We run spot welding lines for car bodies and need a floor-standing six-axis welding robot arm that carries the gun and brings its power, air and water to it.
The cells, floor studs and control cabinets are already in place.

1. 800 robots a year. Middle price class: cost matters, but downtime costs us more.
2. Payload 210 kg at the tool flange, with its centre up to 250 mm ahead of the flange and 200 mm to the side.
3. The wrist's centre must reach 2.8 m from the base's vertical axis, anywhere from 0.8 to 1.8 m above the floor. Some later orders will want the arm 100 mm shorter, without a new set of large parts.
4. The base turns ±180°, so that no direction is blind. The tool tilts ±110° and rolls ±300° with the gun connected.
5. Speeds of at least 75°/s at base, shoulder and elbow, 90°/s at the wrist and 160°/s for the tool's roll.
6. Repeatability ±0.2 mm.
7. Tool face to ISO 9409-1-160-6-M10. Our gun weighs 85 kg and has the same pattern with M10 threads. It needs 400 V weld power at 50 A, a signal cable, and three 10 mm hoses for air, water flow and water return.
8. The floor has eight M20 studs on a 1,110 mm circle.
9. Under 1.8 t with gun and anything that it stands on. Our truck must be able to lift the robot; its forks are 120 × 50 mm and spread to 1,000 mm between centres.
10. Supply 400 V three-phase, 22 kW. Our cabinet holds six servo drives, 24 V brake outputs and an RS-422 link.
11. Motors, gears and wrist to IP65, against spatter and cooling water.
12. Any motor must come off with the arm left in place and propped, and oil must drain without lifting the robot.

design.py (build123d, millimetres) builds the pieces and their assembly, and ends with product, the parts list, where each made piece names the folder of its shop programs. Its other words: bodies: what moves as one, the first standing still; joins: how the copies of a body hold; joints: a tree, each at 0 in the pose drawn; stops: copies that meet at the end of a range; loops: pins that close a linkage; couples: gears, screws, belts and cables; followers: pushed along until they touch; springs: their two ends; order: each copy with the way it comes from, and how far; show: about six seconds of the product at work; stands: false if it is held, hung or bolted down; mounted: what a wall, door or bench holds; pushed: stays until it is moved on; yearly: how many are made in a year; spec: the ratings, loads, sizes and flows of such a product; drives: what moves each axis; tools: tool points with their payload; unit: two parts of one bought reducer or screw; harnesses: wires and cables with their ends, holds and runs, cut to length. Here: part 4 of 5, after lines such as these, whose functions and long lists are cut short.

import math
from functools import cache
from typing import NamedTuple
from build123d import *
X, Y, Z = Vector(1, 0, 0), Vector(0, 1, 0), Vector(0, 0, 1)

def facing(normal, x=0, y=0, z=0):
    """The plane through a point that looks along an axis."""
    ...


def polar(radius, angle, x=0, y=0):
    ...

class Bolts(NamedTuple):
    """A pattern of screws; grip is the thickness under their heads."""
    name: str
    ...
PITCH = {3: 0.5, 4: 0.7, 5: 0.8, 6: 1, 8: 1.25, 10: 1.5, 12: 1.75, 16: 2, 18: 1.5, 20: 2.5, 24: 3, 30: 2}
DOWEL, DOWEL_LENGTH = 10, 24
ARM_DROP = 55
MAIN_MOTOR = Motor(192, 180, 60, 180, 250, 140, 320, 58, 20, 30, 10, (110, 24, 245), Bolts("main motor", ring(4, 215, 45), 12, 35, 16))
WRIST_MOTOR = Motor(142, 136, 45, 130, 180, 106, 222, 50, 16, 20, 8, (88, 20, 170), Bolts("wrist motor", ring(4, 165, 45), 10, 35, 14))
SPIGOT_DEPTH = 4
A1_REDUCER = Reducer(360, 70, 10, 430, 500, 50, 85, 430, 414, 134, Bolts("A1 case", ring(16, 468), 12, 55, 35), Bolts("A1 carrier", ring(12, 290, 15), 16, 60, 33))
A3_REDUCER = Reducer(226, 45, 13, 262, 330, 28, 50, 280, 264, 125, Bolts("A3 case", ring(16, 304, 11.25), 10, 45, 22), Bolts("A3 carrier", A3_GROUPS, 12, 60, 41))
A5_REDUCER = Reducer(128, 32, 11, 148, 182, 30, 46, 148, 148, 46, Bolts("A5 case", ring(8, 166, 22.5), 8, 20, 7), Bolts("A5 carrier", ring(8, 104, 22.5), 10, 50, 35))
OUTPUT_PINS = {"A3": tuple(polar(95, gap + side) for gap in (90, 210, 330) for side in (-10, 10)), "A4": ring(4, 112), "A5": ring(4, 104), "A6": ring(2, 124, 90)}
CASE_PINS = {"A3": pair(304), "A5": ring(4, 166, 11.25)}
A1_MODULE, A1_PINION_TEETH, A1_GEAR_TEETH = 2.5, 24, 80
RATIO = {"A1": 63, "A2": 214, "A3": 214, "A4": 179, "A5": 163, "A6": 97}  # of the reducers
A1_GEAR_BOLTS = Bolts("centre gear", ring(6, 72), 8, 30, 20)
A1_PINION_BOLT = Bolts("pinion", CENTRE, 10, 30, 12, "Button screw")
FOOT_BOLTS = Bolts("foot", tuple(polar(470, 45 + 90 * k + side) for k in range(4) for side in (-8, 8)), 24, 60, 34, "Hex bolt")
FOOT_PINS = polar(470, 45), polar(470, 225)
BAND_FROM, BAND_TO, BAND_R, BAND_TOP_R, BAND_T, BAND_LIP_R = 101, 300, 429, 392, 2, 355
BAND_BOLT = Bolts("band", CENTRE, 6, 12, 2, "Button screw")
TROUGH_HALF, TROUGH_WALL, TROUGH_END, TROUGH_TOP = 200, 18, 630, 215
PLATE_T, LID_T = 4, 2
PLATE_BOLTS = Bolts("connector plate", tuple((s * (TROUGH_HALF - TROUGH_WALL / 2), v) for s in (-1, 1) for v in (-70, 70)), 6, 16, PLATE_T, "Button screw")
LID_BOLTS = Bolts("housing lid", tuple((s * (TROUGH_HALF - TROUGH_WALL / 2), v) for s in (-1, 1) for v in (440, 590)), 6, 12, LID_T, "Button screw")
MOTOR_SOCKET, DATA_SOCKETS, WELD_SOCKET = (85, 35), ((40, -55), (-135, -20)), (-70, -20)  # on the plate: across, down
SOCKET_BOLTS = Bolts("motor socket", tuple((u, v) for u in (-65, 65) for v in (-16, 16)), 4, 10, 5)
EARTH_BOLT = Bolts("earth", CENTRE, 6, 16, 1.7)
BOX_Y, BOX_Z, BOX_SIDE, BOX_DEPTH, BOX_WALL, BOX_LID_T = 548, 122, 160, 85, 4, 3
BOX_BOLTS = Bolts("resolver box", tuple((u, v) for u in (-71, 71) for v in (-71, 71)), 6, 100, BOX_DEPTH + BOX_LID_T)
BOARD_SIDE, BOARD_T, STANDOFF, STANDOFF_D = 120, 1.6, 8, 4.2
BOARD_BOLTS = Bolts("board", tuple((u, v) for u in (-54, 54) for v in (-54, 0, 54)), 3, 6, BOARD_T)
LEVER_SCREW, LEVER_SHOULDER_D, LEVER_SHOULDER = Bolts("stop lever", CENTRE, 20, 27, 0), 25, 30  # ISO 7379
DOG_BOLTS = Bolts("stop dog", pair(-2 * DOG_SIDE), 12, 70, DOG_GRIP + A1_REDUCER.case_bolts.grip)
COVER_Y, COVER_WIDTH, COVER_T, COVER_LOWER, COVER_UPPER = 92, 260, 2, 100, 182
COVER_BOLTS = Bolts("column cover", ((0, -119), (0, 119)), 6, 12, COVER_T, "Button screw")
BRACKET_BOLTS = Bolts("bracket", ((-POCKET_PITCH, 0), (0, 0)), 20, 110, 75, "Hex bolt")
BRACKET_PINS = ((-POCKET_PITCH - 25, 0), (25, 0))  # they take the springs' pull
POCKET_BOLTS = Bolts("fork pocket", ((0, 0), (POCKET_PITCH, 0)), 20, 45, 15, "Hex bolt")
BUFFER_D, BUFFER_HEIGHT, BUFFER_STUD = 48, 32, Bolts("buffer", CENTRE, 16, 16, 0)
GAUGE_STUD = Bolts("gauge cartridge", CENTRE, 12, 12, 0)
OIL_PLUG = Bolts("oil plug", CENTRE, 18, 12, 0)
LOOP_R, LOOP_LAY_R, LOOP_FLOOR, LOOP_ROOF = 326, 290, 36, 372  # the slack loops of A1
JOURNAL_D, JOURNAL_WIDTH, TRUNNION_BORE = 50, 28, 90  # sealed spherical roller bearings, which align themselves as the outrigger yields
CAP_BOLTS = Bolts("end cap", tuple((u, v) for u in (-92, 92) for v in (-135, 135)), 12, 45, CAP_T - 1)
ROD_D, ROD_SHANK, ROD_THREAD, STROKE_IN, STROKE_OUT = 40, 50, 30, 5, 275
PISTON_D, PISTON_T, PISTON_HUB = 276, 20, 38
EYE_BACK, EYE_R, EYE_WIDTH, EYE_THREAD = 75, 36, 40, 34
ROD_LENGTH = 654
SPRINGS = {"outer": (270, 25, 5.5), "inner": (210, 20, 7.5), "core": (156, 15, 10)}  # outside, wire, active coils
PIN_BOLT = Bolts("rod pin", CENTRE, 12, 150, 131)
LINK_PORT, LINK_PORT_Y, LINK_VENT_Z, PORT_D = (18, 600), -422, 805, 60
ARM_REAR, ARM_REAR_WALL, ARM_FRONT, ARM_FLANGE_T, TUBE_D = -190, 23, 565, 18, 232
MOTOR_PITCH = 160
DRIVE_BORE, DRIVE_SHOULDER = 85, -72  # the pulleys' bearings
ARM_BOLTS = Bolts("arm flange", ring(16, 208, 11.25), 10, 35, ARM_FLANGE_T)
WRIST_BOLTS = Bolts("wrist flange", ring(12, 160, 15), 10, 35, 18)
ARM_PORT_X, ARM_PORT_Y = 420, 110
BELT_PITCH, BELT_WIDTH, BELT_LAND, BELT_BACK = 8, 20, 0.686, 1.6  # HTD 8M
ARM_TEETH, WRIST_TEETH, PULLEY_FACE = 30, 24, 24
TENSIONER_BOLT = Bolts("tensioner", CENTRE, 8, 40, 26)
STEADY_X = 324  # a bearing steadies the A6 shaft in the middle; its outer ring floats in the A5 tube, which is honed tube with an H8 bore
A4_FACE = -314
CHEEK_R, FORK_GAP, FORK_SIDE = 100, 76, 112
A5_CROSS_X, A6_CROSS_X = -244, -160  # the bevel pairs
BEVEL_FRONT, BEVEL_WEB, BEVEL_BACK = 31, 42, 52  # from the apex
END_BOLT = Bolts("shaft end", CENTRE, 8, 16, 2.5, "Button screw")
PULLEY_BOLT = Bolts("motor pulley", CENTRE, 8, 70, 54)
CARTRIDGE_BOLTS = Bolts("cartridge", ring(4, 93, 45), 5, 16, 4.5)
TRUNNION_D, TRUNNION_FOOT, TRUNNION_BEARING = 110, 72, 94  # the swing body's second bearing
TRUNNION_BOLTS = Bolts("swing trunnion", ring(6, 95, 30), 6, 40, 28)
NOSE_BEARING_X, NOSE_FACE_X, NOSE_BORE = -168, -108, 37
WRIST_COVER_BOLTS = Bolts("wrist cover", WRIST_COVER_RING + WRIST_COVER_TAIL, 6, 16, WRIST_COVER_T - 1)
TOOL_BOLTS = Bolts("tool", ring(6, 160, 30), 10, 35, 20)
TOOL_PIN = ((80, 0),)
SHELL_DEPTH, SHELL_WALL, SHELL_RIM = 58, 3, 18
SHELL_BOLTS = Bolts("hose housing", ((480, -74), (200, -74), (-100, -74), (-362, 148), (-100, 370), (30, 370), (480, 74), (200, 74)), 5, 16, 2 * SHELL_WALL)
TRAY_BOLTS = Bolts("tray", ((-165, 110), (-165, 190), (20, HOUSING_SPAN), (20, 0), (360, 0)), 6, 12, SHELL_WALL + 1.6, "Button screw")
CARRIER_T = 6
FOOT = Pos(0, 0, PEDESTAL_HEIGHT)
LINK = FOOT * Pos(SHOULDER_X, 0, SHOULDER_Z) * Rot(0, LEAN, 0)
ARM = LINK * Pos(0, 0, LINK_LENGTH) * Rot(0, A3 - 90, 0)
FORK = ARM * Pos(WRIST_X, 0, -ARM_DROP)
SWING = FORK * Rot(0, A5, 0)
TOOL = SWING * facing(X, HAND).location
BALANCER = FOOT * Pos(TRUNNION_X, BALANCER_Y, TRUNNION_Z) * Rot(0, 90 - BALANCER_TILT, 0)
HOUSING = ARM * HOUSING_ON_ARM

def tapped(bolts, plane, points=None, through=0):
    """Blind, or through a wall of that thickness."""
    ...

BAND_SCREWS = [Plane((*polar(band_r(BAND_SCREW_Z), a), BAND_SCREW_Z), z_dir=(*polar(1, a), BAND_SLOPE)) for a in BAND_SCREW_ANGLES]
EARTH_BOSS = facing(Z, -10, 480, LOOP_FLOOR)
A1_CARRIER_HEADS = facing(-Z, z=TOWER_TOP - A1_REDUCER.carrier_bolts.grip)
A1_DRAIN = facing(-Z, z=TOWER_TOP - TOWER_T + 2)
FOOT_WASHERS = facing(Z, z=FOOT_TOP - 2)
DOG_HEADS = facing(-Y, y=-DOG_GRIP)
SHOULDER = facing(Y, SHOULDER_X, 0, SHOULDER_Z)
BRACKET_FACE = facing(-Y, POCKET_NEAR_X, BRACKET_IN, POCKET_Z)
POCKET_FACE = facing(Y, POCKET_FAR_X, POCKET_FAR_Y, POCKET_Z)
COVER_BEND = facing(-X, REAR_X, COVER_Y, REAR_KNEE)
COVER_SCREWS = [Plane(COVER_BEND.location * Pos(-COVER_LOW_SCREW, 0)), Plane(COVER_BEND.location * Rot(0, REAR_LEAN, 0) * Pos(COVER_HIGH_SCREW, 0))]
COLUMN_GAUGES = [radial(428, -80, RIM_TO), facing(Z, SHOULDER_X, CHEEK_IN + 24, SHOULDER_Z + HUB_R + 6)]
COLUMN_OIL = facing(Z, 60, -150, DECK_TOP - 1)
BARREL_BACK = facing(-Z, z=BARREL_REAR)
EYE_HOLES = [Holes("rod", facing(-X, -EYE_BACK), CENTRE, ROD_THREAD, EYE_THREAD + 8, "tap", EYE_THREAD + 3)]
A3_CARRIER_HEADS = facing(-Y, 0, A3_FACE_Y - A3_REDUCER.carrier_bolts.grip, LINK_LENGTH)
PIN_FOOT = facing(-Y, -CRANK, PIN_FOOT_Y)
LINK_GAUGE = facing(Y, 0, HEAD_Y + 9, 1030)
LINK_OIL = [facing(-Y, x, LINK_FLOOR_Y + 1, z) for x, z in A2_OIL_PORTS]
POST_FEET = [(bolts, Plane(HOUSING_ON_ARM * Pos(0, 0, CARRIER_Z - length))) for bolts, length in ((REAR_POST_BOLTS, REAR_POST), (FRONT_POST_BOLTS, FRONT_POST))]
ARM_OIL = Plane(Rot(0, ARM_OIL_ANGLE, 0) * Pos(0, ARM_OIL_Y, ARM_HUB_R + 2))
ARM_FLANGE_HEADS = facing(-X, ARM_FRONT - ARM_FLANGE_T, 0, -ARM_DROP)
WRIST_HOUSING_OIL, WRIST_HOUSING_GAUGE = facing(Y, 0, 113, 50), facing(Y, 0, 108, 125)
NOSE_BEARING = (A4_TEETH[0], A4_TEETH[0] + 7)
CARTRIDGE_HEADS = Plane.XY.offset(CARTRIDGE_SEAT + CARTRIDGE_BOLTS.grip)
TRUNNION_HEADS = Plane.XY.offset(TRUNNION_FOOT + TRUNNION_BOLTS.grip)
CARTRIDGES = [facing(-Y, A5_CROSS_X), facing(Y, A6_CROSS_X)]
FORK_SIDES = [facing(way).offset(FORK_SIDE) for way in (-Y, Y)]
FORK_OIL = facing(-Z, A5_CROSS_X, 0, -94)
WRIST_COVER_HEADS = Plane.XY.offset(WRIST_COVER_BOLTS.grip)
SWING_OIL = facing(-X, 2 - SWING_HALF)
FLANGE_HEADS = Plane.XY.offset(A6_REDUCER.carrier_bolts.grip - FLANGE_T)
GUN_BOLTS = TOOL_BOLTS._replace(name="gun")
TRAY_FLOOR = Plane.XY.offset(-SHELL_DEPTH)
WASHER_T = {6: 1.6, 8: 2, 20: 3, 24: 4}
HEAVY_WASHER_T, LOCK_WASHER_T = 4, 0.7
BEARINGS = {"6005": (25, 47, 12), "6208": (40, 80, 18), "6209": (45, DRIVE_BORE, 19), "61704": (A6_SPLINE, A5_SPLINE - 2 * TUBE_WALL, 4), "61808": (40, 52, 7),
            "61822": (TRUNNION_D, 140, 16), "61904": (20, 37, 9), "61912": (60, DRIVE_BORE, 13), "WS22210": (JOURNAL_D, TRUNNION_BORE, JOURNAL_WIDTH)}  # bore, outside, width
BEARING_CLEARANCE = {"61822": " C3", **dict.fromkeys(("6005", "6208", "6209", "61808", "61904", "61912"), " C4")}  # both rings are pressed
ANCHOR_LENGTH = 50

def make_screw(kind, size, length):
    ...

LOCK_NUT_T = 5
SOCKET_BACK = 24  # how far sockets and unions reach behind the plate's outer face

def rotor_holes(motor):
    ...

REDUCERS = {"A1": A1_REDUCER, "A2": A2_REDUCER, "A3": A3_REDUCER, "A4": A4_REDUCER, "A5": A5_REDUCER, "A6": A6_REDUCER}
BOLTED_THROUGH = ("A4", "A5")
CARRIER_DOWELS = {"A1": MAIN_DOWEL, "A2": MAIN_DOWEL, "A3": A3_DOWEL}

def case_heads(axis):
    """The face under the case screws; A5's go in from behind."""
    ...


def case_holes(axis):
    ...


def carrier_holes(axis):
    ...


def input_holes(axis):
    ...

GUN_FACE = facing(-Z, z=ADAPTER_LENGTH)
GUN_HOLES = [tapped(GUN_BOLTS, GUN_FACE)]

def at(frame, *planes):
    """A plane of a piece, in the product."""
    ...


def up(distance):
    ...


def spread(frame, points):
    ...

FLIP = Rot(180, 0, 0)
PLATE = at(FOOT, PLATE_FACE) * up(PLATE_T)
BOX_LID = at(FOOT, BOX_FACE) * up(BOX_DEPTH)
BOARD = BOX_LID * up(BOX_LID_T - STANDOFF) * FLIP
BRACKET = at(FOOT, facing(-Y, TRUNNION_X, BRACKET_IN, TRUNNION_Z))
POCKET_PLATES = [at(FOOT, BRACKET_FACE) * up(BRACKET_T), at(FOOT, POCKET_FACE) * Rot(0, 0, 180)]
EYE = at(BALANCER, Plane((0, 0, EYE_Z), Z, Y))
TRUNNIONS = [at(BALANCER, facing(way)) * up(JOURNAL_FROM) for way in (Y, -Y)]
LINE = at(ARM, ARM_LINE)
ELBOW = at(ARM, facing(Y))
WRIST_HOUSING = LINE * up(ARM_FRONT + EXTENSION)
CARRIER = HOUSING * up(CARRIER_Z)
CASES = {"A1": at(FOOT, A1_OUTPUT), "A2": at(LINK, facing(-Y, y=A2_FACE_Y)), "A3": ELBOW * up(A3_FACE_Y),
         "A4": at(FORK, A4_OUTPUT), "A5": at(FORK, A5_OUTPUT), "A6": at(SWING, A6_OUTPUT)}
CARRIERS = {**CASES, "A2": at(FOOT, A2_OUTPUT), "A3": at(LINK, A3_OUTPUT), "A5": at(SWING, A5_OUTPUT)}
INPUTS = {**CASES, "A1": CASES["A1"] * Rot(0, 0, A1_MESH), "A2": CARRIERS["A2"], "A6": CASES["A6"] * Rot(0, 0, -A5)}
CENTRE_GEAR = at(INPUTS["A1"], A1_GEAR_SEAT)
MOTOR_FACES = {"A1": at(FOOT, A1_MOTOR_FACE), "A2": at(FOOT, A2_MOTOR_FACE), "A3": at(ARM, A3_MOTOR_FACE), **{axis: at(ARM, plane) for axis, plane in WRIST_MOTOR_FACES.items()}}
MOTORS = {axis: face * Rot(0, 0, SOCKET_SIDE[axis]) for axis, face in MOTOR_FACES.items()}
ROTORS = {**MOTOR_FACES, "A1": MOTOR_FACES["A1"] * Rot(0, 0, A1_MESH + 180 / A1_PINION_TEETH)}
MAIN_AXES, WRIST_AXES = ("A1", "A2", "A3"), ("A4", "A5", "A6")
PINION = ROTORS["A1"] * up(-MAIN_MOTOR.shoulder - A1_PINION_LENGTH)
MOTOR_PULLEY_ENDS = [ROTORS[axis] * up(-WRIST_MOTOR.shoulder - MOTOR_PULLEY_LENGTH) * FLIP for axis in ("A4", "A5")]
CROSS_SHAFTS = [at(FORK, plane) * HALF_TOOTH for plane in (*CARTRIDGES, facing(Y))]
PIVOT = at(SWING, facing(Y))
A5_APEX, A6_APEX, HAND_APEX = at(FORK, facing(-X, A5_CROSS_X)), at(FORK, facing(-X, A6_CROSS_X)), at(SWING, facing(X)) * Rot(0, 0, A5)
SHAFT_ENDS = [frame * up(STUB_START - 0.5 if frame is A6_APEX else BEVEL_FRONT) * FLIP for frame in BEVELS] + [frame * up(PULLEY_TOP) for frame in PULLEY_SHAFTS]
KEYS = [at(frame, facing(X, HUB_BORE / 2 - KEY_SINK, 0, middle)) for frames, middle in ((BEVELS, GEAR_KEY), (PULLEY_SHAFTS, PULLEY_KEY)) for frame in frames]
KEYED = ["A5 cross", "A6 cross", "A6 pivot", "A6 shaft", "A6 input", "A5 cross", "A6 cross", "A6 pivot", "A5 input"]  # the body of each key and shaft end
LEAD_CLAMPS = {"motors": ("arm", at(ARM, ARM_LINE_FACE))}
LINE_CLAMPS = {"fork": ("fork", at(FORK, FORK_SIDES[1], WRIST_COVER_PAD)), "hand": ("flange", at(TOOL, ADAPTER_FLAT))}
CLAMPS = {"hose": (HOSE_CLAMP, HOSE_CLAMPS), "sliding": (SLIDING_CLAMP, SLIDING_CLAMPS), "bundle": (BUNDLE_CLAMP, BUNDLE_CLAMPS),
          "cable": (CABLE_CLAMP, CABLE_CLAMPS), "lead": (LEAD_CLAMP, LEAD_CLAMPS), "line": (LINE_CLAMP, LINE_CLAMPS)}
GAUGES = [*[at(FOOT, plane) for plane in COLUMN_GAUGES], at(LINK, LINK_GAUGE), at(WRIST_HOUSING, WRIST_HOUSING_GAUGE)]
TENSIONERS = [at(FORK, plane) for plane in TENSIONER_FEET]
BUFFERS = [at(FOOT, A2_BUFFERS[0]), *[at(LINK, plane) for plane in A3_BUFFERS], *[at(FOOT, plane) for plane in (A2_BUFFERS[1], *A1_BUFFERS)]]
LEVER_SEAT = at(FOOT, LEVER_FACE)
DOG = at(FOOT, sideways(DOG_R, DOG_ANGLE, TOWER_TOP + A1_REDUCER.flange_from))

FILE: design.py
M24_WASHERS = [*spread(at(FOOT, FOOT_WASHERS), FOOT_BOLTS.points), LEVER_SEAT]
OIL_PLUGS = [at(FOOT, COLUMN_OIL), *[at(LINK, plane) for plane in LINK_OIL], at(WRIST_HOUSING, WRIST_HOUSING_OIL), at(FORK, FORK_OIL), at(SWING, SWING_OIL), at(ARM, ARM_OIL),
             at(FOOT, A1_DRAIN)]
PORTS = [at(LINK, facing(-Y, y=LINK_PORT_Y)) * Pos(*LINK_PORT), at(ARM, facing(Y, ARM_PORT_X, ARM_PORT_Y, -ARM_DROP))]
DOWELS = [*spread(FOOT, FOOT_PINS), *[place for axis, points in CARRIER_DOWELS.items() for place in spread(CARRIERS[axis], points)], *spread(TOOL, TOOL_PIN),
          *spread(at(FOOT, BRACKET_FACE), BRACKET_PINS),
          *[place for axis, points in OUTPUT_PINS.items() for place in spread(CARRIERS[axis], points)],
          *spread(CASES["A3"] * up(A3_REDUCER.flange_to), CASE_PINS["A3"]), *spread(CASES["A5"] * up(A5_REDUCER.flange_from), CASE_PINS["A5"])]
BEARING_PLACES = {"6005": [frame * up(z) for frame in CROSS_SHAFTS for z in (BEVEL_BACK, FORK_SIDE - BEARINGS["6005"][2])],
                  "6208": [frame * up(BEVEL_BACK) for frame in (A5_APEX, HAND_APEX)], "6209": [LINE * up(ARM_REAR + SPIGOT_DEPTH)],
                  "61808": [LINE * up(NOSE_BEARING[0])], "61822": [PIVOT * up(TRUNNION_BEARING)], "61904": [A5_APEX * up(BEVEL_FRONT), at(FORK, facing(X, NOSE_BEARING_X))],
                  "61912": [LINE * up(DRIVE_SHOULDER - k * BEARINGS["61912"][2]) for k in (2, 1)], "61704": [LINE * up(STEADY_X)], "WS22210": TRUNNIONS}
CASE_BODY = {"A1": "column", "A2": "link arm", "A3": "arm", "A4": "arm", "A5": "fork", "A6": "swing"}
CARRIER_BODY = {"A1": "base", "A2": "column", "A3": "link arm", "A4": "fork", "A5": "swing", "A6": "flange"}
MOTOR_BODY = {"A1": "column", "A2": "column", "A3": "arm", "A4": "arm", "A5": "arm", "A6": "arm"}
MOTOR_TYPE = {axis: MAIN_MOTOR if axis in MAIN_AXES else WRIST_MOTOR for axis in MOTORS}
CARRIER_HEADS = {"A1": at(FOOT, A1_CARRIER_HEADS), "A2": MOTOR_FACES["A2"], "A3": at(LINK, A3_CARRIER_HEADS), "A6": at(TOOL, FLANGE_HEADS),
                 **{axis: CARRIERS[axis] * up(REDUCERS[axis].carrier_bolts.grip) for axis in BOLTED_THROUGH}}
CASE_BOLTS = {**{axis: gear.case_bolts for axis, gear in REDUCERS.items()},
              "A1": A1_REDUCER.case_bolts._replace(points=A1_REDUCER.case_bolts.points[2:])}  # the stop dog's screws take the first two holes

# Every screwed joint: its body, its screws, and the face under their heads.
# Cap screws are class 12.9, the others 10.9; all, and both ends of the balancer rod, go in with thread locker.
FIXINGS = {
    "foot": ("base", FOOT_BOLTS, at(FOOT, FOOT_WASHERS) * up(WASHER_T[24])),
    **{f"band {k}": ("base", BAND_BOLT, at(FOOT, plane) * up(BAND_T)) for k, plane in enumerate(BAND_SCREWS, 1)},
    "connector plate": ("base", PLATE_BOLTS, PLATE),
    "motor socket": ("base", SOCKET_BOLTS, PLATE * Pos(*MOTOR_SOCKET, SOCKET_BOLTS.grip)),
    "earth": ("base", EARTH_BOLT, at(FOOT, EARTH_BOSS) * up(EARTH_BOLT.grip)),
    "housing lid": ("base", LID_BOLTS, FOOT * up(TROUGH_TOP + LID_T)),
    "resolver box": ("base", BOX_BOLTS, BOX_LID * up(BOX_LID_T)),
    "board": ("base", BOARD_BOLTS, BOARD * up(BOARD_T)),
    **{f"{axis} case": (CASE_BODY[axis], bolts, at(CASES[axis], case_heads(axis))) for axis, bolts in CASE_BOLTS.items()},
    "stop dog": ("column", DOG_BOLTS, at(DOG, DOG_HEADS)),
    **{f"{axis} carrier": (CARRIER_BODY[axis], gear.carrier_bolts, CARRIER_HEADS[axis]) for axis, gear in REDUCERS.items()},
    **{f"{axis} motor": (MOTOR_BODY[axis], motor.bolts, MOTORS[axis] * up(motor.bolts.grip)) for axis, motor in MOTOR_TYPE.items()},
    "centre gear": ("A1 input", A1_GEAR_BOLTS, CENTRE_GEAR * up(A1_GEAR_BOLTS.grip)),
    "pinion": ("A1 rotor", A1_PINION_BOLT, PINION * FLIP * up(HEAVY_WASHER_T)),
    **{f"column cover {k}": ("column", COVER_BOLTS, at(FOOT, plane) * up(COVER_T)) for k, plane in enumerate(COVER_SCREWS, 1)},
    "bracket": ("column", BRACKET_BOLTS, at(FOOT, BRACKET_FACE) * up(BRACKET_BOLTS.grip)),
    "fork pocket": ("column", POCKET_BOLTS, at(FOOT, POCKET_FACE) * up(POCKET_BOLTS.grip)),
    "end cap": ("barrel", CAP_BOLTS, at(BALANCER, BARREL_BACK) * up(CAP_BOLTS.grip)),
    "rod pin": ("link arm", PIN_BOLT, at(LINK, PIN_FOOT) * up(PIN_BOLT.grip)),
    **{f"{axis} motor pulley": (f"{axis} rotor", PULLEY_BOLT, frame * up(HEAVY_WASHER_T)) for axis, frame in zip(("A4", "A5"), MOTOR_PULLEY_ENDS)},
    "arm flange": ("arm", ARM_BOLTS, at(ARM, ARM_FLANGE_HEADS)),
    "wrist flange": ("arm", WRIST_BOLTS, WRIST_HOUSING * FLIP * up(WRIST_BOLTS.grip)),
    **{f"cartridge {k}": ("fork", CARTRIDGE_BOLTS, at(FORK, plane, CARTRIDGE_HEADS)) for k, plane in enumerate(CARTRIDGES, 1)},
    "swing trunnion": ("swing", TRUNNION_BOLTS, at(PIVOT, TRUNNION_HEADS)),
    **{f"shaft end {k}": (body, END_BOLT, frame * up(WASHER_T[8])) for k, (body, frame) in enumerate(zip(KEYED, SHAFT_ENDS), 1)},
    **{f"wrist cover {k}": ("fork", WRIST_COVER_BOLTS, at(FORK, plane, WRIST_COVER_HEADS)) for k, plane in enumerate(FORK_SIDES, 1)},
    **{f"tensioner {k}": ("fork", TENSIONER_BOLT, frame * up(TENSIONER_BOLT.grip)) for k, frame in enumerate(TENSIONERS, 1)},
    "tool": ("flange", TOOL_BOLTS, TOOL * up(TOOL_BOLTS.grip)),
    "gun": ("flange", GUN_BOLTS, at(TOOL, GUN_FACE) * up(GUN_BOLTS.grip)),
    **{bolts.name: ("arm", bolts, CARRIER * up(CARRIER_T)) for bolts, _ in POST_FEET},
    "tray": ("arm", TRAY_BOLTS, at(HOUSING, TRAY_FLOOR) * up(WASHER_T[6])),
    "hose housing": ("arm", SHELL_BOLTS, HOUSING * up(SHELL_WALL)),
    **{f"{kind} clamp {name}": (body, size.bolts, frame * up(size.bolts.grip)) for kind, (size, places) in CLAMPS.items() for name, (body, frame) in places.items()}}


class Screw(NamedTuple):
    piece: str
    number: int
    fixing: str
    body: str
    bolts: Bolts
    place: Location


def list_screws():
    found = []
    for fixing, (body, bolts, frame) in FIXINGS.items():
        piece = f"{bolts.kind} M{bolts.size}x{bolts.length}"
        for place in spread(frame, bolts.points):
            found.append(Screw(piece, 1 + sum(screw.piece == piece for screw in found), fixing, body, bolts, place))
    return found


SCREWS = list_screws()


def screws(piece):
    """Place and shape of every screw of one size."""
    return [(screw.place, make_screw(screw.bolts.kind, screw.bolts.size, screw.bolts.length)) for screw in SCREWS if screw.piece == piece]


# ---- Parts list
ORANGE, BLACK, CREAM, GREY = "#e2620f paint", "black paint", "#e6e1cf paint", "#7d838c plastic"
IRON, ALLOY, MILD, CARBON, GEAR_STEEL, TEMPERED = "ductile iron", "aluminium A356", "mild steel S235", "steel C45", "case-hardening steel 16MnCr5", "alloy steel 42CrMo4"
SCREW_STANDARD = {"Cap screw": "ISO4762", "Button screw": "ISO7380", "Hex bolt": "ISO4017"}
MOTOR_NAME = {axis: "Main motor" if axis in MAIN_AXES else "Wrist motor" for axis in MOTORS}
MOTOR_DATA = {"Main motor": ("AC servo motor 400 V 5.5 kW 3000 rpm, 36 Nm at standstill, with 24 V holding brake and resolver", 24000, 36, MAIN_MOTOR),
              "Wrist motor": ("AC servo motor 400 V 2.4 kW 3000 rpm, 12 Nm at standstill, with 24 V holding brake and resolver", 11000, 12, WRIST_MOTOR)}  # name, grams, N m
MOTOR_SHARES = {"housing": (0.24, "#1d1d1f paint"), "stator": (0.38, "copper"), "brake": (0.1, "blackened steel"), "resolver": (0.02, "steel"),
                "front bearing": (0.015, "steel"), "rear bearing": (0.015, "steel"), "rotor": (0.23, "steel")}
REDUCER_GRAMS = {"A1": (32000, 49000, 4600), "A2": (25000, 45000, 2300), "A3": (14000, 23000, 1300),
                 "A4": (5200, 7500, 1500), "A5": (2000, 3400, 380), "A6": (2500, 6300, 2000)}  # case, carrier with discs and cranks, input
EFFICIENCY = 0.82
OVERLOAD = {"A1": 2.6, "A2": 2.6, "A3": 2, "A4": 1.8, "A5": 1.8, "A6": 2.2}


def xyz(vector):
    return [round(value, 4) for value in vector]


def spot(frame, x=0, y=0, z=0):
    return xyz((frame * Pos(x, y, z)).position)


def way(frame, direction=Z):
    return [round(value, 7) for value in (frame * Pos(direction)).position - frame.position]


def copies(piece, *numbers):
    return [f"{piece}-{number}" for number in numbers]

def threads(*groups):
    """The tapped holes among these."""
    return [{"male": False, "d": holes.d, "pitch": PITCH[holes.d], "from": spot(holes.plane.location, u, v), "to": spot(holes.plane.location, u, v, -holes.thread)}
            for holes in groups if holes.tool == "tap" for u, v in holes.points]


def stud(d, start, end):
    return {"male": True, "d": d, "pitch": PITCH[d], "from": [0, 0, start], "to": [0, 0, end]}


def made(name, material, finish, **more):
    return {name: {"folder": name.lower().replace(" ", "_"), "material": material, "finish": finish, **more}}


def bought(name, sold_as, material, finish, grams, **more):
    return {name: {"bought": sold_as, "material": material, "finish": finish, "grams": round(grams, 1), **{key: value for key, value in more.items() if value}}}


def bulkhead(name, nut, sold_as, d, finish, grams):
    thread = {"male": True, "d": d, "pitch": 1.5, "from": [0, 0, 0], "to": [0, 0, -SOCKET_BACK]}
    return [bought(name, sold_as, "brass", finish, grams, threads=[thread]),
            bought(nut, f"lock nut M{d}x1.5", "brass", finish, d / 2, threads=[{**thread, "male": False, "to": [0, 0, LOCK_NUT_T]}])]


def gauge_threads(*planes):
    return threads(*[tapped(GAUGE_STUD, plane) for plane in planes])


def list_pieces():
    pieces = [
        *[made(name, MILD, CREAM) for name in ("Floor flange", "Pedestal shell", "Top ring")],
        *[made(name, IRON, ORANGE) for name in ("Base frame", "Balancer bracket", "Wrist fork", "Swing body")],
        made("Rotating column", IRON, ORANGE, threads=gauge_threads(*COLUMN_GAUGES)), made("Link arm", IRON, ORANGE, threads=gauge_threads(LINK_GAUGE)),
        *[made(name, ALLOY, ORANGE) for name in ("Arm housing", "Arm extension", "Wrist cover")], made("Wrist housing", ALLOY, ORANGE, threads=gauge_threads(WRIST_HOUSING_GAUGE)),
        *[made(name, ALLOY, BLACK) for name in ("Balancer barrel", "Balancer cap")],
        *[made(name, "steel DC01", BLACK) for name in ("Base band", "Band lip", "Housing lid", "Box lid")],
        made("Resolver box", "aluminium 6063-T6", BLACK), made("Resolver board", "FR4", "green plastic"),
        *[made(name, MILD, "zinc steel") for name in ("Connector plate", "Pocket plate", "Fork pocket")], made("Column cover", "galvanised steel DX51D", "zinc steel"),
        *[made(name, GEAR_STEEL, "steel") for name in ("A1 pinion", "A1 gear", "A5 pinion", "Bevel gear")],
        *[made(name, TEMPERED, "steel") for name in ("A3 shaft", "A3 sleeve", "A4 tube", "A5 tube", "A6 shaft", "A6 sleeve", "A6 wrist shaft", "Cross shaft", "Rod pin", "Tool flange")],
        *[made(name, CARBON, "steel") for name in ("Motor pulley", "A4 pulley", "A5 pulley", "Wrist pulley", "Bearing cartridge", "Swing trunnion", "Gear spacer")],
        made("Stop lever", MILD, "blackened steel"), made("Stop dog", TEMPERED, "blackened steel"),
        made("Gauge cartridge", "stainless steel 303", "stainless steel", threads=[stud(GAUGE_STUD.size, -3, -GAUGE_STUD.length)]),
        made("Balancer rod", TEMPERED, "steel", threads=[stud(ROD_THREAD, 0, PISTON_HUB - 6), stud(ROD_THREAD, ROD_LENGTH - EYE_THREAD + 6, ROD_LENGTH)]),
        made("Piston", CARBON, "steel", threads=[{**stud(ROD_THREAD, PISTON_HUB, 0), "male": False}]), made("Rod eye", CARBON, "blackened steel", threads=threads(*EYE_HOLES)),
        *[made(name, "spring steel", "steel") for name in ("Outer spring", "Inner spring", "Core spring")],
        *[made(name, "aluminium 6061-T6", BLACK) for name in ("Gun adapter", "Hose carrier", "Rear post", "Front post")],
        *[made(name, "ABS", GREY) for name in ("Hose tray", "Hose lid")],
        *[bought(name, f"timing belt HTD 8M, {BELT_WIDTH} wide, endless, {teeth * BELT_PITCH + 2 * distance} long", "rubber", "black rubber", (teeth * BELT_PITCH + 2 * distance) / 10, flexible=True)
          for name, teeth, distance in (("Arm belt", ARM_TEETH, MOTOR_PITCH), ("A5 wrist belt", WRIST_TEETH, -A5_CROSS_X), ("A6 wrist belt", WRIST_TEETH, -A6_CROSS_X))],
        bought("A2 shaft seal", "rotary shaft seal 45 x 62 x 8, type A, nbr", "rubber", "black rubber", 25),
        bought("A3 shaft seal", "rotary shaft seal 35 x 52 x 7, type A, nbr", "rubber", "black rubber", 18),
        bought("Bush", "wrapped composite bush 40 x 44 x 40", "mild steel strip with sintered bronze and PTFE lining", "tin-plated steel", 79),
        bought("Gaiter", "rod gaiter 84 to 40, four folds, nbr", "rubber", "black rubber", 70),
        bought("Gaiter clamp", "stepless band clamp 90 x 5, stainless", "stainless steel 304", "stainless steel", 7),
        bought("Buffer", "polyurethane stop buffer 48 x 32 with steel core and M16 stud, class 10.9", "steel", "black rubber", 160, threads=[stud(BUFFER_STUD.size, 0, -BUFFER_STUD.length)]),
        bought("Lever screw", f"socket shoulder screw ISO7379 {LEVER_SHOULDER_D} x {LEVER_SHOULDER}, M{LEVER_SCREW.size}, class 12.9", "steel", "blackened steel", 300,
               threads=[stud(LEVER_SCREW.size, 0, -LEVER_SCREW.length)]),
        bought("Oil plug", "screw plug DIN908 M18x1.5, steel, hexagon socket 8", "steel", "zinc steel", 32, threads=[stud(OIL_PLUG.size, 0, -OIL_PLUG.length)]),
        bought("Port plug", "ribbed push-in plug for a 60 mm bore, nbr", "rubber", "#e2620f plastic", 20), bought("Dust cap", "ribbed push-in plug for a 70 mm bore, nbr", "rubber", "black rubber", 26),
        bought("Nose plug", "ribbed push-in plug for a 37 mm bore, nbr", "rubber", "black rubber", 10),
        *[bought(f"Tensioner {part}", "eccentric belt tensioning roller 52 x 22 with sealed ball bearing", "steel", "steel", grams) for part, grams in (("hub", 100), ("roller", 190))],
        *[bought(f"{kind.capitalize()} clamp", f"hinged conduit clamp for {size.bore} mm", "PA6", "black plastic", size.bore ** 2 / 33) for kind, (size, _) in CLAMPS.items()],
        bought("Motor socket", "heavy-duty modular connector size 24 B, bulkhead housing, 690 V 40 A", "aluminium", "grey paint", 380),
        *bulkhead("Data socket", "Data nut", "M23 panel socket, 12 poles", 23, "nickel", 60), *bulkhead("Weld socket", "Weld nut", "M40 panel socket 630 V 70 A", 40, "nickel", 240),
        *bulkhead("Hose union", "Union nut", "bulkhead union M20 for 10 mm hose", 20, "brass", 80),
        bought("Weld gun", "pneumatic spot welding C gun with 90 kVA transformer", "steel", "#2b2927 paint", 85000, threads=threads(*GUN_HOLES)),
        bought("Gun bag", "spatter bag for a welding gun, with vent mesh", "fabric", "#77777a fabric", 850),
        bought("Bag mesh", "spatter bag for a welding gun, with vent mesh", "fabric", "#1c1c1c fabric", 30),
        bought("Key", "parallel key DIN6885 A 6 x 6 x 18, steel C45", "steel C45", "steel", 5),
        bought("End washer", "large or penny washer ISO7093 M8, 24 x 2, zinc steel", "mild steel", "zinc steel", 6),
        bought("Pinion washer", "shaft end washer 10.5 x 36 x 4", "steel C45", "blackened steel", 29), bought("Pulley washer", "shaft end washer 8.4 x 24 x 4", "steel C45", "blackened steel", 12),
        bought("Tray washer", "large or penny washer ISO7093 M6, 18 x 1.6, zinc steel", "mild steel", "zinc steel", 3),
        bought("Earth lock washer", "serrated lock washer DIN6798 A 6.4", "spring steel", "zinc steel", 0.3),
        {name: {"bought": size} for name, size in (("Dowel", f"ISO2338 {DOWEL}x{DOWEL_LENGTH}"), ("Washer M20", "ISO7089 M20"), ("Washer M24", "ISO7089 M24"), ("Nut M20", "ISO4032 M20"),
                                                  ("Nut M5", "ISO4032 M5"), ("Anchor stud", f"ROD M20x{ANCHOR_LENGTH}"), ("Standoff", f"STANDOFF M3x{STANDOFF}"))},
        {screw.piece: {"bought": f"{SCREW_STANDARD[screw.bolts.kind]} M{screw.bolts.size}x{screw.bolts.length}"} for screw in SCREWS}]
    for name, (sold_as, grams, _, motor) in MOTOR_DATA.items():
        pieces += [bought(f"{name} {part}", sold_as, "aluminium" if part == "housing" else "steel", finish, share * grams, threads=part == "rotor" and threads(*rotor_holes(motor)))
                   for part, (share, finish) in MOTOR_SHARES.items()]
    for axis, (case, carrier, shaft) in REDUCER_GRAMS.items():
        sold_as = f"cycloidal reducer {RATIO[axis]}:1, {REDUCERS[axis].flange} mm, with angular contact main bearings"
        pieces += [bought(f"{axis} reducer case", sold_as, "steel", ORANGE if axis in ("A3", "A4") else "blackened steel", case, threads=threads(*case_holes(axis))),
                   bought(f"{axis} reducer carrier", sold_as, "steel", "blackened steel", carrier, threads=threads(*carrier_holes(axis))),
                   bought(f"{axis} reducer input", sold_as, "steel", "steel", shaft, threads=threads(*input_holes(axis))),
                   bought(f"{axis} reducer seal", sold_as, "rubber", "black rubber", 0.008 * case), bought(f"{axis} main bearing", sold_as, "steel", "steel", 0.07 * case)]
    for number, (bore, outside, width) in BEARINGS.items():
        sold_as = f"sealed {'spherical roller' if number.startswith('WS') else 'ball'} bearing {number}{BEARING_CLEARANCE.get(number, '')}, {bore} x {outside} x {width}"
        for side, share in (("inner", 0.3), ("outer", 0.7)):
            pieces.append(bought(f"Bearing {number} {side}", sold_as, "bearing steel 100Cr6", "steel", share * (outside ** 2 - bore ** 2) * width / 235))
    return {name: entry for piece in pieces for name, entry in piece.items()}


# ---- What moves as one
def motor(axis, *parts):
    """Parts of an axis's motor; all of them, if none is named."""
    return [f"{MOTOR_NAME[axis]} {part}-{list(MOTORS).index(axis) % 3 + 1}" for part in parts or MOTOR_SHARES]


def reducer_case(axis):
    return [f"{axis} reducer case-1", f"{axis} reducer seal-1", *copies(f"{axis} main bearing", 1, 2)]


def reducer(axis):
    return [*reducer_case(axis), f"{axis} reducer carrier-1", f"{axis} reducer input-1"]


def bearing(number, copy=1):
    return [f"Bearing {number} inner-{copy}", f"Bearing {number} outer-{copy}"]


def clamp(kind, name):
    return f"{kind.capitalize()} clamp-{list(CLAMPS[kind][1]).index(name) + 1}"


SPRING_COPIES = [f"{name.capitalize()} spring-1" for name in SPRINGS]
SHAFT_HOLDERS = ["Bearing cartridge-1", "Bearing cartridge-2", "Swing trunnion-1"]
# Each bearing, what its inner ring is pressed on, and what its outer ring is pressed in
BEARING_SEATS = [*[(bearing("6005", 2 * k - end), f"Cross shaft-{k}", holder) for k, holder in enumerate(SHAFT_HOLDERS, 1) for end in (0, 1)],
                 (bearing("6208", 1), "A5 pinion-1", "Wrist fork-1"), (bearing("6208", 2), "A6 reducer input-1", "Swing body-1"),
                 (bearing("6209"), "A5 pulley-1", "Arm housing-1"), (bearing("61808"), "A5 pulley-1", "A4 pulley-1"),
                 (bearing("61822"), "Swing trunnion-1", "Wrist fork-1"), (bearing("61904", 1), "A6 wrist shaft-1", "A5 pinion-1"),
                 (bearing("61904", 2), "A6 wrist shaft-1", "Wrist fork-1"),  # this inner ring slides on and is clamped by the end screw
                 *[(bearing("61912", k), "A4 pulley-1", "Arm housing-1") for k in (1, 2)],
                 (bearing("WS22210", 1), "Balancer barrel-1", "Rotating column-1"), (bearing("WS22210", 2), "Balancer barrel-1", "Balancer bracket-1")]
PRESSED = [*[pair for rings, *seats in BEARING_SEATS for pair in zip(rings, seats)],
           ("A2 shaft seal-1", "Rotating column-1"), ("A3 shaft seal-1", "Arm housing-1"), ("Bush-1", "Balancer barrel-1"), ("Bush-2", "Rod eye-1"), ("Gaiter-1", "Balancer barrel-1"),
           ("Port plug-1", "Link arm-1"), ("Port plug-2", "Arm housing-1"), ("Dust cap-1", "Balancer bracket-1"), ("Nose plug-1", "Wrist fork-1"),
           *zip(copies("Dowel", *range(1, 31)), ("Top ring-1", "Top ring-1", "Base frame-1", "Rotating column-1", "Link arm-1", "Tool flange-1", "Rotating column-1", "Rotating column-1",
                                                 *["Link arm-1"] * 6, *["Wrist fork-1"] * 4, *["Swing body-1"] * 4, *["Tool flange-1"] * 2, *["Arm housing-1"] * 2, *["Wrist fork-1"] * 4)),
           *[(standoff, "Box lid-1") for standoff in copies("Standoff", *range(1, 7))]]


def list_bodies():
    bodies = {
        "base": ["Base frame-1", "Top ring-1", "Box lid-1"],
        "lever": ["Stop lever-1"],
        "column": ["Rotating column-1", "Column cover-1", "Balancer bracket-1", "Stop dog-1", "Oil plug-1", *copies("Buffer", 1, 4), *copies("Washer M20", 9, 10, 11, 12),
                   *[name for piece in ("Pocket plate", "Fork pocket", "Gauge cartridge") for name in copies(piece, 1, 2)]],
        "link arm": ["Link arm-1", "Rod pin-1", "Gauge cartridge-3", *copies("Buffer", 2, 3), *copies("Oil plug", 2, 3)],
        "arm": ["Arm housing-1", "Arm extension-1", "Wrist housing-1", "Gauge cartridge-4", *copies("Oil plug", 4, 7), "Hose carrier-1", "Hose tray-1", "Hose lid-1",
                *[name for piece in ("Arm belt", "Rear post", "Front post") for name in copies(piece, 1, 2)], *copies("Nut M5", *range(1, 9)), *copies("Tray washer", *range(1, 6))],
        "fork": ["Wrist fork-1", "A5 wrist belt-1", "A6 wrist belt-1", "Oil plug-5",
                 *[name for piece in ("Wrist cover", "Bearing cartridge", "Tensioner hub", "Tensioner roller") for name in copies(piece, 1, 2)]],
        "swing": ["Swing body-1", "Swing trunnion-1", "Oil plug-6"],
        "flange": ["Tool flange-1", "Gun adapter-1", "Weld gun-1", "Gun bag-1", "Bag mesh-1"],
        "barrel": ["Balancer barrel-1", "Balancer cap-1", *SPRING_COPIES, "Gaiter clamp-1"],
        "rod": ["Balancer rod-1", "Piston-1", "Rod eye-1"],
        "A1 input": ["A1 reducer input-1", "A1 gear-1"],
        "A1 rotor": [*motor("A1", "rotor"), "A1 pinion-1", "Pinion washer-1"],
        "A2 rotor": [*motor("A2", "rotor"), "A2 reducer input-1"],
        "A3 rotor": [*motor("A3", "rotor"), "A3 sleeve-1", "A3 shaft-1", "A3 reducer input-1"],
        "A4 rotor": [*motor("A4", "rotor"), "Motor pulley-1", "Pulley washer-1"],
        "A4 shaft": ["A4 pulley-1", "A4 tube-1", "A4 reducer input-1"],
        "A5 rotor": [*motor("A5", "rotor"), "Motor pulley-2", "Pulley washer-2"],
        "A5 shaft": ["A5 pulley-1", "A5 tube-1", "A5 pinion-1", "Bearing 61704 outer-1"],
        "A5 input": ["A5 reducer input-1", "Wrist pulley-4"],
        "A6 shaft": [*motor("A6", "rotor"), *copies("A6 sleeve", 1, 2), "A6 shaft-1", "A6 wrist shaft-1", "Bevel gear-4", "Gear spacer-1", "Bearing 61704 inner-1"],
        "A6 input": ["A6 reducer input-1", "Bevel gear-5"],
        **{body: [f"Cross shaft-{k}", f"Bevel gear-{k}", f"Wrist pulley-{k}"] for k, body in enumerate(KEYED[:3], 1)}}
    for axis in REDUCERS:
        bodies[CASE_BODY[axis]] += reducer_case(axis)
        bodies[CARRIER_BODY[axis]].append(f"{axis} reducer carrier-1")
        bodies[MOTOR_BODY[axis]] += motor(axis)[:-1]
    for k, body in enumerate(KEYED, 1):
        bodies[body] += [f"Key-{k}", f"End washer-{k}"]
    for kind, (_, clamps) in CLAMPS.items():
        for name, (body, _) in clamps.items():
            bodies[body].append(clamp(kind, name))
    for screw in SCREWS:
        bodies[screw.body].append(f"{screw.piece}-{screw.number}")
    for piece, seat in PRESSED:
        next(members for members in bodies.values() if seat in members).append(piece)
    return bodies


def hinge(name, on, moves, frame, **more):
    return {"name": name, "type": "hinge", "on": on, "moves": moves, "at": spot(frame), "axis": way(frame), **more}


AXES = {"A1": ("base", "column", CASES["A1"]), "A2": ("column", "link arm", at(FOOT, SHOULDER)), "A3": ("link arm", "arm", ELBOW),
        "A4": ("arm", "fork", at(FORK, facing(X, A4_FACE))), "A5": ("fork", "swing", at(FORK, facing(Y))), "A6": ("swing", "flange", TOOL)}
SHAFTS = {"A1 input": ("column", INPUTS["A1"]), "A1 rotor": ("column", ROTORS["A1"]), "A2 rotor": ("column", ROTORS["A2"]), "A3 rotor": ("arm", ROTORS["A3"]),
          "A4 shaft": ("arm", LINE), "A4 rotor": ("arm", ROTORS["A4"] * FLIP),
          "A5 input": ("fork", INPUTS["A5"]), "A5 cross": ("fork", CROSS_SHAFTS[0]), "A5 shaft": ("fork", A5_APEX), "A5 rotor": ("arm", ROTORS["A5"]),
          "A6 input": ("swing", HAND_APEX), "A6 pivot": ("swing", CROSS_SHAFTS[2]), "A6 cross": ("fork", CROSS_SHAFTS[1]), "A6 shaft": ("fork", A6_APEX)}
REDUCER_SHAFT = {"A1": "A1 input", "A2": "A2 rotor", "A3": "A3 rotor", "A4": "A4 shaft", "A5": "A5 input", "A6": "A6 input"}
OVERALL = {**RATIO, "A1": RATIO["A1"] * A1_GEAR_TEETH / A1_PINION_TEETH}
SPEED = {"A1": 86, "A2": 84, "A3": 84, "A4": 100, "A5": 110, "A6": 184}


# ---- Order of assembly
def put(names, frame=None, travel=0):
    """Copies come along the frame's z; from its other side if travel is negative."""
    step = {"put": [names] if isinstance(names, str) else names}
    return step if frame is None else {**step, "from": way(frame, math.copysign(1, travel) * Z), "travel": abs(travel)}


def tighten(*fixings, travel=0):
    return [put([f"{screw.piece}-{screw.number}" for screw in SCREWS if screw.fixing == name], FIXINGS[name][2], travel or FIXINGS[name][1].length + 1) for name in fixings]


def singly(steps):
    """One copy a step, for those that stand round a neck and come in from the side."""
    return [{**step, "put": [name]} for step in steps for name in step["put"]]


def from_outside(fixing):
    """Screws that are laid into their flutes from the side."""
    frame = FIXINGS[fixing][2]
    return [{"put": [f"{screw.piece}-{screw.number}"], "path": [way(frame, (screw.bolts.length + 1) * Z), xyz(3 * (screw.place.position - frame.position))]}
            for screw in SCREWS if screw.fixing == fixing]


def group(name, *steps):
    return {"group": name, "steps": list(steps)}


def fit_clamps(kind, *names):
    frames = CLAMPS[kind][1]
    return [step for name in names for step in (put(clamp(kind, name), frames[name][1], 20), *singly(tighten(f"{kind} clamp {name}")))]


def key_on(k, wheel):
    """Key, gear or pulley, washer and screw of the k-th shaft end."""
    return [put(f"Key-{k}", KEYS[k - 1], 10), put(wheel, SHAFT_ENDS[k - 1], 40), put(f"End washer-{k}", SHAFT_ENDS[k - 1], 10), *tighten(f"shaft end {k}")]


def fit_cartridge(k):
    frame, trunnion = CROSS_SHAFTS[k - 1], k == 3
    return [group(f"cartridge {k}", put(SHAFT_HOLDERS[k - 1]), *[put(bearing("61822"), frame, 30)] * trunnion, put(bearing("6005", 2 * k - 1), frame, -20), put(f"Cross shaft-{k}", frame, 100),
                  put(bearing("6005", 2 * k), frame, 50), *key_on(k, f"Bevel gear-{k}"), *key_on(k + 5, f"Wrist pulley-{k}") * (not trunnion)),
            put(f"@cartridge {k}", frame, 100), *tighten("swing trunnion" if trunnion else f"cartridge {k}")]


def fit_wrist_belt(k, axis, shaft_end, pulley):
    """The belt slides on before the pulley whose flange lies outside; then it is tensioned."""
    key, *rest = key_on(shaft_end, pulley)
    frame = TENSIONERS[k - 1]
    return [key, put(f"{axis} wrist belt-1", frame, 40), *rest, put([f"Tensioner hub-{k}", f"Tensioner roller-{k}"], frame, 40), *tighten(f"tensioner {k}")]


def fit_motor(axis, *on_shaft):
    """What sits on the motor's shaft goes on first."""
    if not on_shaft:
        return [put(motor(axis), MOTORS[axis], 330), *tighten(f"{axis} motor")]
    return [group(f"{axis} motor", put(motor(axis)), *on_shaft), put(f"@{axis} motor", MOTORS[axis], 500), *tighten(f"{axis} motor")]


def screw_in(piece, places, *numbers):
    return [put(f"{piece}-{k}", places[k - 1], 20) for k in numbers]


def list_order():
    pedestal = [put("Floor flange-1"), put("Pedestal shell-1", FOOT, 50), put("Top ring-1", FOOT, 50), put(copies("Dowel", 1, 2), FOOT, 20),
                *[put(copies(piece, *range(1, 9)), FOOT, 60) for piece in ("Anchor stud", "Washer M20", "Nut M20")]]
    base = group("base", put("Base frame-1"), put("Dowel-3", FOOT, 30), *fit_clamps("hose", "base"), *fit_clamps("bundle", "base"), put("Earth lock washer-1", FOOT, 220), *tighten("earth", travel=220),
                 *screw_in("Oil plug", OIL_PLUGS, 8), *screw_in("Buffer", BUFFERS, 5, 6), *[put(name, LEVER_SEAT, 60) for name in ("Washer M24-9", "Stop lever-1", "Lever screw-1")])
    front, rear = (group(f"band half {k}", put(f"Base band-{k}"), put(f"Band lip-{k}", FOOT, 20)) for k in (1, 2))
    band = [rear, {"put": ["@band half 2"], "turn": {"at": spot(FOOT), "axis": [0, 0, 1], "angle": 180}, "path": [[0, -700, 0]]},
            front, put("@band half 1", BRACKET, 700), *tighten(*[f"band {k + 1}" for k in range(len(BAND_SCREWS))])]
    carousel = group("carousel", put("Rotating column-1"), *fit_clamps("hose", "deck"), *fit_clamps("bundle", "deck"),
                     group("A1 reducer", put(reducer("A1")), put("A1 gear-1", FOOT, 40), *tighten("centre gear")), put("@A1 reducer", FOOT, -150), *tighten("A1 case"),
                     put("Stop dog-1", FOOT, -50), *tighten("stop dog"), base, put("@base", FOOT, -200), *tighten("A1 carrier"))
    column = [*fit_motor("A1", put("A1 pinion-1", PINION, -50), put("Pinion washer-1", PINION, -10), *tighten("pinion")),
              put("A2 shaft seal-1", CARRIERS["A2"], 80), put("Dowel-4", CARRIERS["A2"], 80), *screw_in("Buffer", BUFFERS, 1, 4), *screw_in("Gauge cartridge", GAUGES, 1, 2),
              *screw_in("Oil plug", OIL_PLUGS, 1), *fit_clamps("hose", "rim 1", "rim 2", "rim 3"), *fit_clamps("cable", "gland")]
    link = group("link arm", put("Link arm-1"), put(reducer("A2"), CASES["A2"], -150), *tighten("A2 case"), put(copies("Dowel", 5, *range(9, 15)), CARRIERS["A3"], 30),
                 *screw_in("Buffer", BUFFERS, 2, 3), *screw_in("Gauge cartridge", GAUGES, 3), *screw_in("Oil plug", OIL_PLUGS, 2, 3), *screw_in("Port plug", PORTS, 1))
    # A press holds the springs while the cap goes on, and a spacer holds the rod out until it is pinned
    balancer = group("counterbalance", put("Balancer barrel-1"), put("Bush-1", BALANCER, 50), put(SPRING_COPIES, BALANCER, -560),
                     group("rod", put("Piston-1"), put("Balancer rod-1", BALANCER, 50)), put("@rod", BALANCER, -700),
                     group("gaiter", put("Gaiter-1"), put("Gaiter clamp-1", BALANCER, -10)), put("@gaiter", BALANCER, 120),
                     group("eye", put("Rod eye-1"), put("Bush-2", EYE, 50)), put("@eye", BALANCER, 50), put("Balancer cap-1", BALANCER, -30), *tighten("end cap"),
                     *[put(bearing("WS22210", k), frame, 30) for k, frame in enumerate(TRUNNIONS, 1)])
    pockets = [group(f"fork pocket {k}", put(f"Pocket plate-{k}"), put(f"Fork pocket-{k}", frame, 20)) for k, frame in enumerate(POCKET_PLATES, 1)]
    pulleys = group("pulleys", put("A4 pulley-1"), put(bearing("61912", 1), LINE, 40), put(bearing("61912", 2), LINE, 40), put(bearing("61808"), LINE, -20),
                    put("A5 pulley-1", LINE, -20), put(bearing("6209"), LINE, -30))
    arm = group("arm", put("Arm housing-1"), put("A3 shaft seal-1", ELBOW, -100), put(copies("Dowel", 25, 26), ELBOW, -30), put(reducer("A3"), ELBOW, -120), *tighten("A3 case"),
                put("A3 shaft-1", ELBOW, 220), put("A3 sleeve-1", ELBOW, 120), *fit_motor("A3"), pulleys, put("@pulleys", LINE, -140),
                *[step for k, axis in enumerate(("A4", "A5"), 1) for step in (
                    *fit_motor(axis, put(f"Motor pulley-{k}", LINE, 50), put(f"Pulley washer-{k}", LINE, 10), *tighten(f"{axis} motor pulley")),
                    {"put": [f"Arm belt-{k}"], "in_place": "threaded"})],  # it is folded in through the motor's opening first, and the pulley hooked into it
                *fit_motor("A6", put("A6 sleeve-1", LINE, 50)), group("A6 shaft", put("A6 shaft-1"), put(bearing("61704"), LINE, 480)),
                put("@A6 shaft", LINE, 720), put("A5 tube-1", LINE, 960), put("A4 tube-1", LINE, 960), *screw_in("Port plug", PORTS, 2),
                *screw_in("Oil plug", OIL_PLUGS, 7))
    swing = group("swing", put("Swing body-1"),
                  group("A6 reducer", put(reducer("A6")), put(bearing("6208", 2), HAND_APEX, -50), *key_on(5, "Bevel gear-5")), put("@A6 reducer", HAND_APEX, 150), *tighten("A6 case"),
                  *screw_in("Oil plug", OIL_PLUGS, 6))
    pinions = group("pinions", put("A5 pinion-1"), put(bearing("6208", 1), A5_APEX, 220), put(bearing("61904"), A5_APEX, -20), put("A6 wrist shaft-1", A5_APEX, -250),
                    put("Key-4", KEYS[3], 10), put("Bevel gear-4", A6_APEX, -60), put("Gear spacer-1", A6_APEX, -40))
    wrist = group("wrist", put("Wrist fork-1"), pinions, put("@pinions", A5_APEX, 180), put(bearing("61904", 2), A6_APEX, -80), put("End washer-4", A6_APEX, -70),
                  *tighten("shaft end 4", travel=80), put("Nose plug-1", A6_APEX, -20), put(copies("Dowel", *range(15, 19)), CASES["A4"], 30), put(reducer("A4"), CASES["A4"], 210), *tighten("A4 carrier"), put("A6 sleeve-2", A6_APEX, 50),
                  group("wrist housing", put("Wrist housing-1"), put("Arm extension-1", LINE, -20), *tighten("wrist flange")), put("@wrist housing", LINE, -260), *singly(tighten("A4 case", travel=30)),
                  swing, put("@swing", HAND_APEX, 200), put(copies("Dowel", *range(19, 23), *range(27, 31)), CASES["A5"], 60), put(reducer("A5"), CASES["A5"], 60), *tighten("A5 case", "A5 carrier"),
                  *fit_cartridge(1), *fit_cartridge(2), *fit_cartridge(3), *fit_wrist_belt(1, "A5", 9, "Wrist pulley-4"), *fit_wrist_belt(2, "A6", 8, "Wrist pulley-3"),
                  *[step for k, plane in enumerate(FORK_SIDES, 1) for step in (put(f"Wrist cover-{k}", at(FORK, plane), 50), *tighten(f"wrist cover {k}"))],
                  group("tool flange", put("Tool flange-1"), put(copies("Dowel", 23, 24), TOOL, -20)), put("@tool flange", TOOL, 20), *tighten("A6 carrier"), put("Dowel-6", TOOL, 20), *screw_in("Oil plug", OIL_PLUGS, 4, 5), *screw_in("Gauge cartridge", GAUGES, 4))
    plate = group("connector plate", put("Connector plate-1"), put("Motor socket-1", PLATE, 40), *tighten("motor socket"),
                  put([*copies("Data socket", 1, 2), "Weld socket-1", *copies("Hose union", 1, 2, 3)], PLATE, 40),
                  put([*copies("Data nut", 1, 2), "Weld nut-1", *copies("Union nut", 1, 2, 3)], PLATE, -30))
    lid = group("box lid", put("Box lid-1"), put(copies("Standoff", *range(1, 7)), BOX_LID, 15), put("Resolver board-1", BOARD, 20), *tighten("board"))
    return [*pedestal, carousel, put("@carousel", FOOT, 100), *singly([put(copies("Washer M24", *range(1, 9)), FOOT, 10), *tighten("foot")]), *column,
            link, put("@link arm", CASES["A2"], 150), *tighten("A2 carrier"), *fit_motor("A2"),
            balancer, {"put": ["@counterbalance"], "turn": {"at": spot(BALANCER), "axis": [0, 1, 0], "angle": 11}, "path": [[0, -JOURNAL_WIDTH - 2, 0], [-100, 0, 0], [-300, 0, 500]]},
            put("Rod pin-1", at(LINK, PIN_FOOT), 140), *tighten("rod pin"), put(copies("Dowel", 7, 8), BRACKET, 80), put("Balancer bracket-1", BRACKET, 80),
            pockets[0], put("@fork pocket 1", BRACKET, 30), put(copies("Washer M20", 9, 10), BRACKET, 10), *tighten("bracket"), put("Dust cap-1", BRACKET, 20),
            pockets[1], put("@fork pocket 2", BRACKET, -30), put(copies("Washer M20", 11, 12), BRACKET, -10), *tighten("fork pocket"),
            arm, put("@arm", ELBOW, 150), *tighten("A3 carrier"), wrist, put("@wrist", LINE, 350), *from_outside("arm flange"),
            *fit_clamps("hose", "link 1", "arm", "forearm"), *fit_clamps("sliding", "link 2"), *fit_clamps("cable", "link 1", "link 2", "arm"),
            put([*copies("Rear post", 1, 2), *copies("Front post", 1, 2)], CARRIER, 20), put("Hose carrier-1", CARRIER, 20), *tighten("rear post", "front post"),
            put("Hose tray-1", CARRIER, 30), *singly([put(copies("Tray washer", *range(1, 6)), CARRIER, 120), *tighten("tray", travel=120)]), *fit_clamps("hose", "inlet", "outlet"),
            put("Gun adapter-1", TOOL, 30), *singly(tighten("tool")), put("Weld gun-1", TOOL, 30), *singly(tighten("gun")), {"put": ["Gun bag-1", "Bag mesh-1"], "in_place": "tied"},
            *fit_clamps("lead", *LEAD_CLAMPS), *fit_clamps("line", *LINE_CLAMPS), plate, put("@connector plate", PLATE, 50), *tighten("connector plate"),
            put("Resolver box-1", BOX_LID, 30), lid, put("@box lid", BOX_LID, 45), *tighten("resolver box"), *band, put("Housing lid-1", PLATE, 60), *singly(tighten("housing lid")),
            put("Column cover-1", at(FOOT, COVER_BEND), 30), *tighten("column cover 1", "column cover 2"),
            put("Hose lid-1", CARRIER, 40), *singly([*tighten("hose housing"), {"put": copies("Nut M5", 1, 2, 3), "path": [way(CARRIER, -12 * Z), way(CARRIER, -20 * Y), way(CARRIER, 300 * Z)]},
                                                       put(copies("Nut M5", *range(4, 9)), CARRIER, -15)])]


# ---- Wiring
# The cabinet is left out; its two-channel stop circuit cuts the six drives and the brake supply.
# Rail             Source                  Load                                    Cable
# 3 x 400 V PWM    cabinet drives 1 to 3   A1 to A3 motors, 16 A, 60 A peak        4x4 + 2x1 screened, from the motor socket
# 3 x 400 V PWM    cabinet drives 4 to 6   A4 to A6 motors, 8 A, 18 A peak         4x1.5 + 2x1 screened, from the motor socket
# 24 V brakes      cabinet brake outputs   1.3 A for A1 to A3, 0.8 A for the rest  the 2x1 pair of each motor cable
# 24 V logic       cabinet, data socket    resolver board, 0.3 A, fused at 0.5 A   6x0.25 screened, with RS-422
# 8 kHz excitation resolver board          six resolvers, 30 mA each               8x0.25 screened, with sine, cosine and winding temperature
# 400 V weld power weld timer, M40 socket  gun transformer, 50 A thermal           2 x 16 and earth
# 24 V gun         weld timer, M23 socket  gun valve 0.4 A, open switch            4x0.5 screened
# The base has an earth screw; column, arm and gun are earthed by the PE cores of their own cables.
EXCITER = {"A1": 1, "A2": 1, "A3": 2, "A4": 2, "A5": 3, "A6": 3}  # each amplifier of the board feeds two resolvers
RESOLVER_CORES = [("EXC{1}+", "red"), ("{0}_SIN", "yellow"), ("{0}_COS", "pink"), ("{0}_TEMP", "white"), ("EXC{1}-", "blue"), ("MID", "green"), ("MID", "grey"), ("GND", "brown")]
LINK_CORES = [("+24V", "red"), ("GND", "blue"), ("TX+", "white"), ("TX-", "brown"), ("RX+", "green"), ("RX-", "yellow")]
BEHIND_PLATE = PLATE * up(-SOCKET_BACK)


def held(kind, *names):
    size, places = CLAMPS[kind]
    return {name: {"by": clamp(kind, name), "at": spot(places[name][1], z=size.height), "along": way(places[name][1], Y)} for name in names or places}


def covered(cover, *runs):
    return [{"via": via, "cover": cover} for via in runs]


def branch(frame, point, direction):
    return {"at": spot(frame, *point), "along": way(frame, Vector(direction).normalized())}


def along(frame, *points):
    return [spot(frame, *point) for point in points]


def plate_end(on, by, u, v, **more):
    return {"on": on, "by": by, "at": spot(BEHIND_PLATE, u, v), "out": way(PLATE, -Z), **more}


def slack_loop(start, bend, end, height):
    """The rolling loop behind the band: along the floor from one angle to the bend, and back under the deck. Its length, then its points."""
    low, high, sense = LOOP_FLOOR + height, LOOP_ROOF - height, 1 if bend > start else -1
    r = (high - low) / 2
    turn = [(bend + sense * math.degrees(across / LOOP_LAY_R), z) for across, z in (polar(r, a, 0, low + r) for a in range(-90, 91, 30))]
    points = [(a, low) for a in range(start, bend, 20 * sense)[1:]] + turn + [(a, high) for a in range(bend, end, -20 * sense)[1:]]
    return [round(math.radians(abs(2 * bend - start - end)) * LOOP_LAY_R + math.pi * r), *[spot(FOOT, *polar(LOOP_LAY_R, a), z) for a, z in points]]
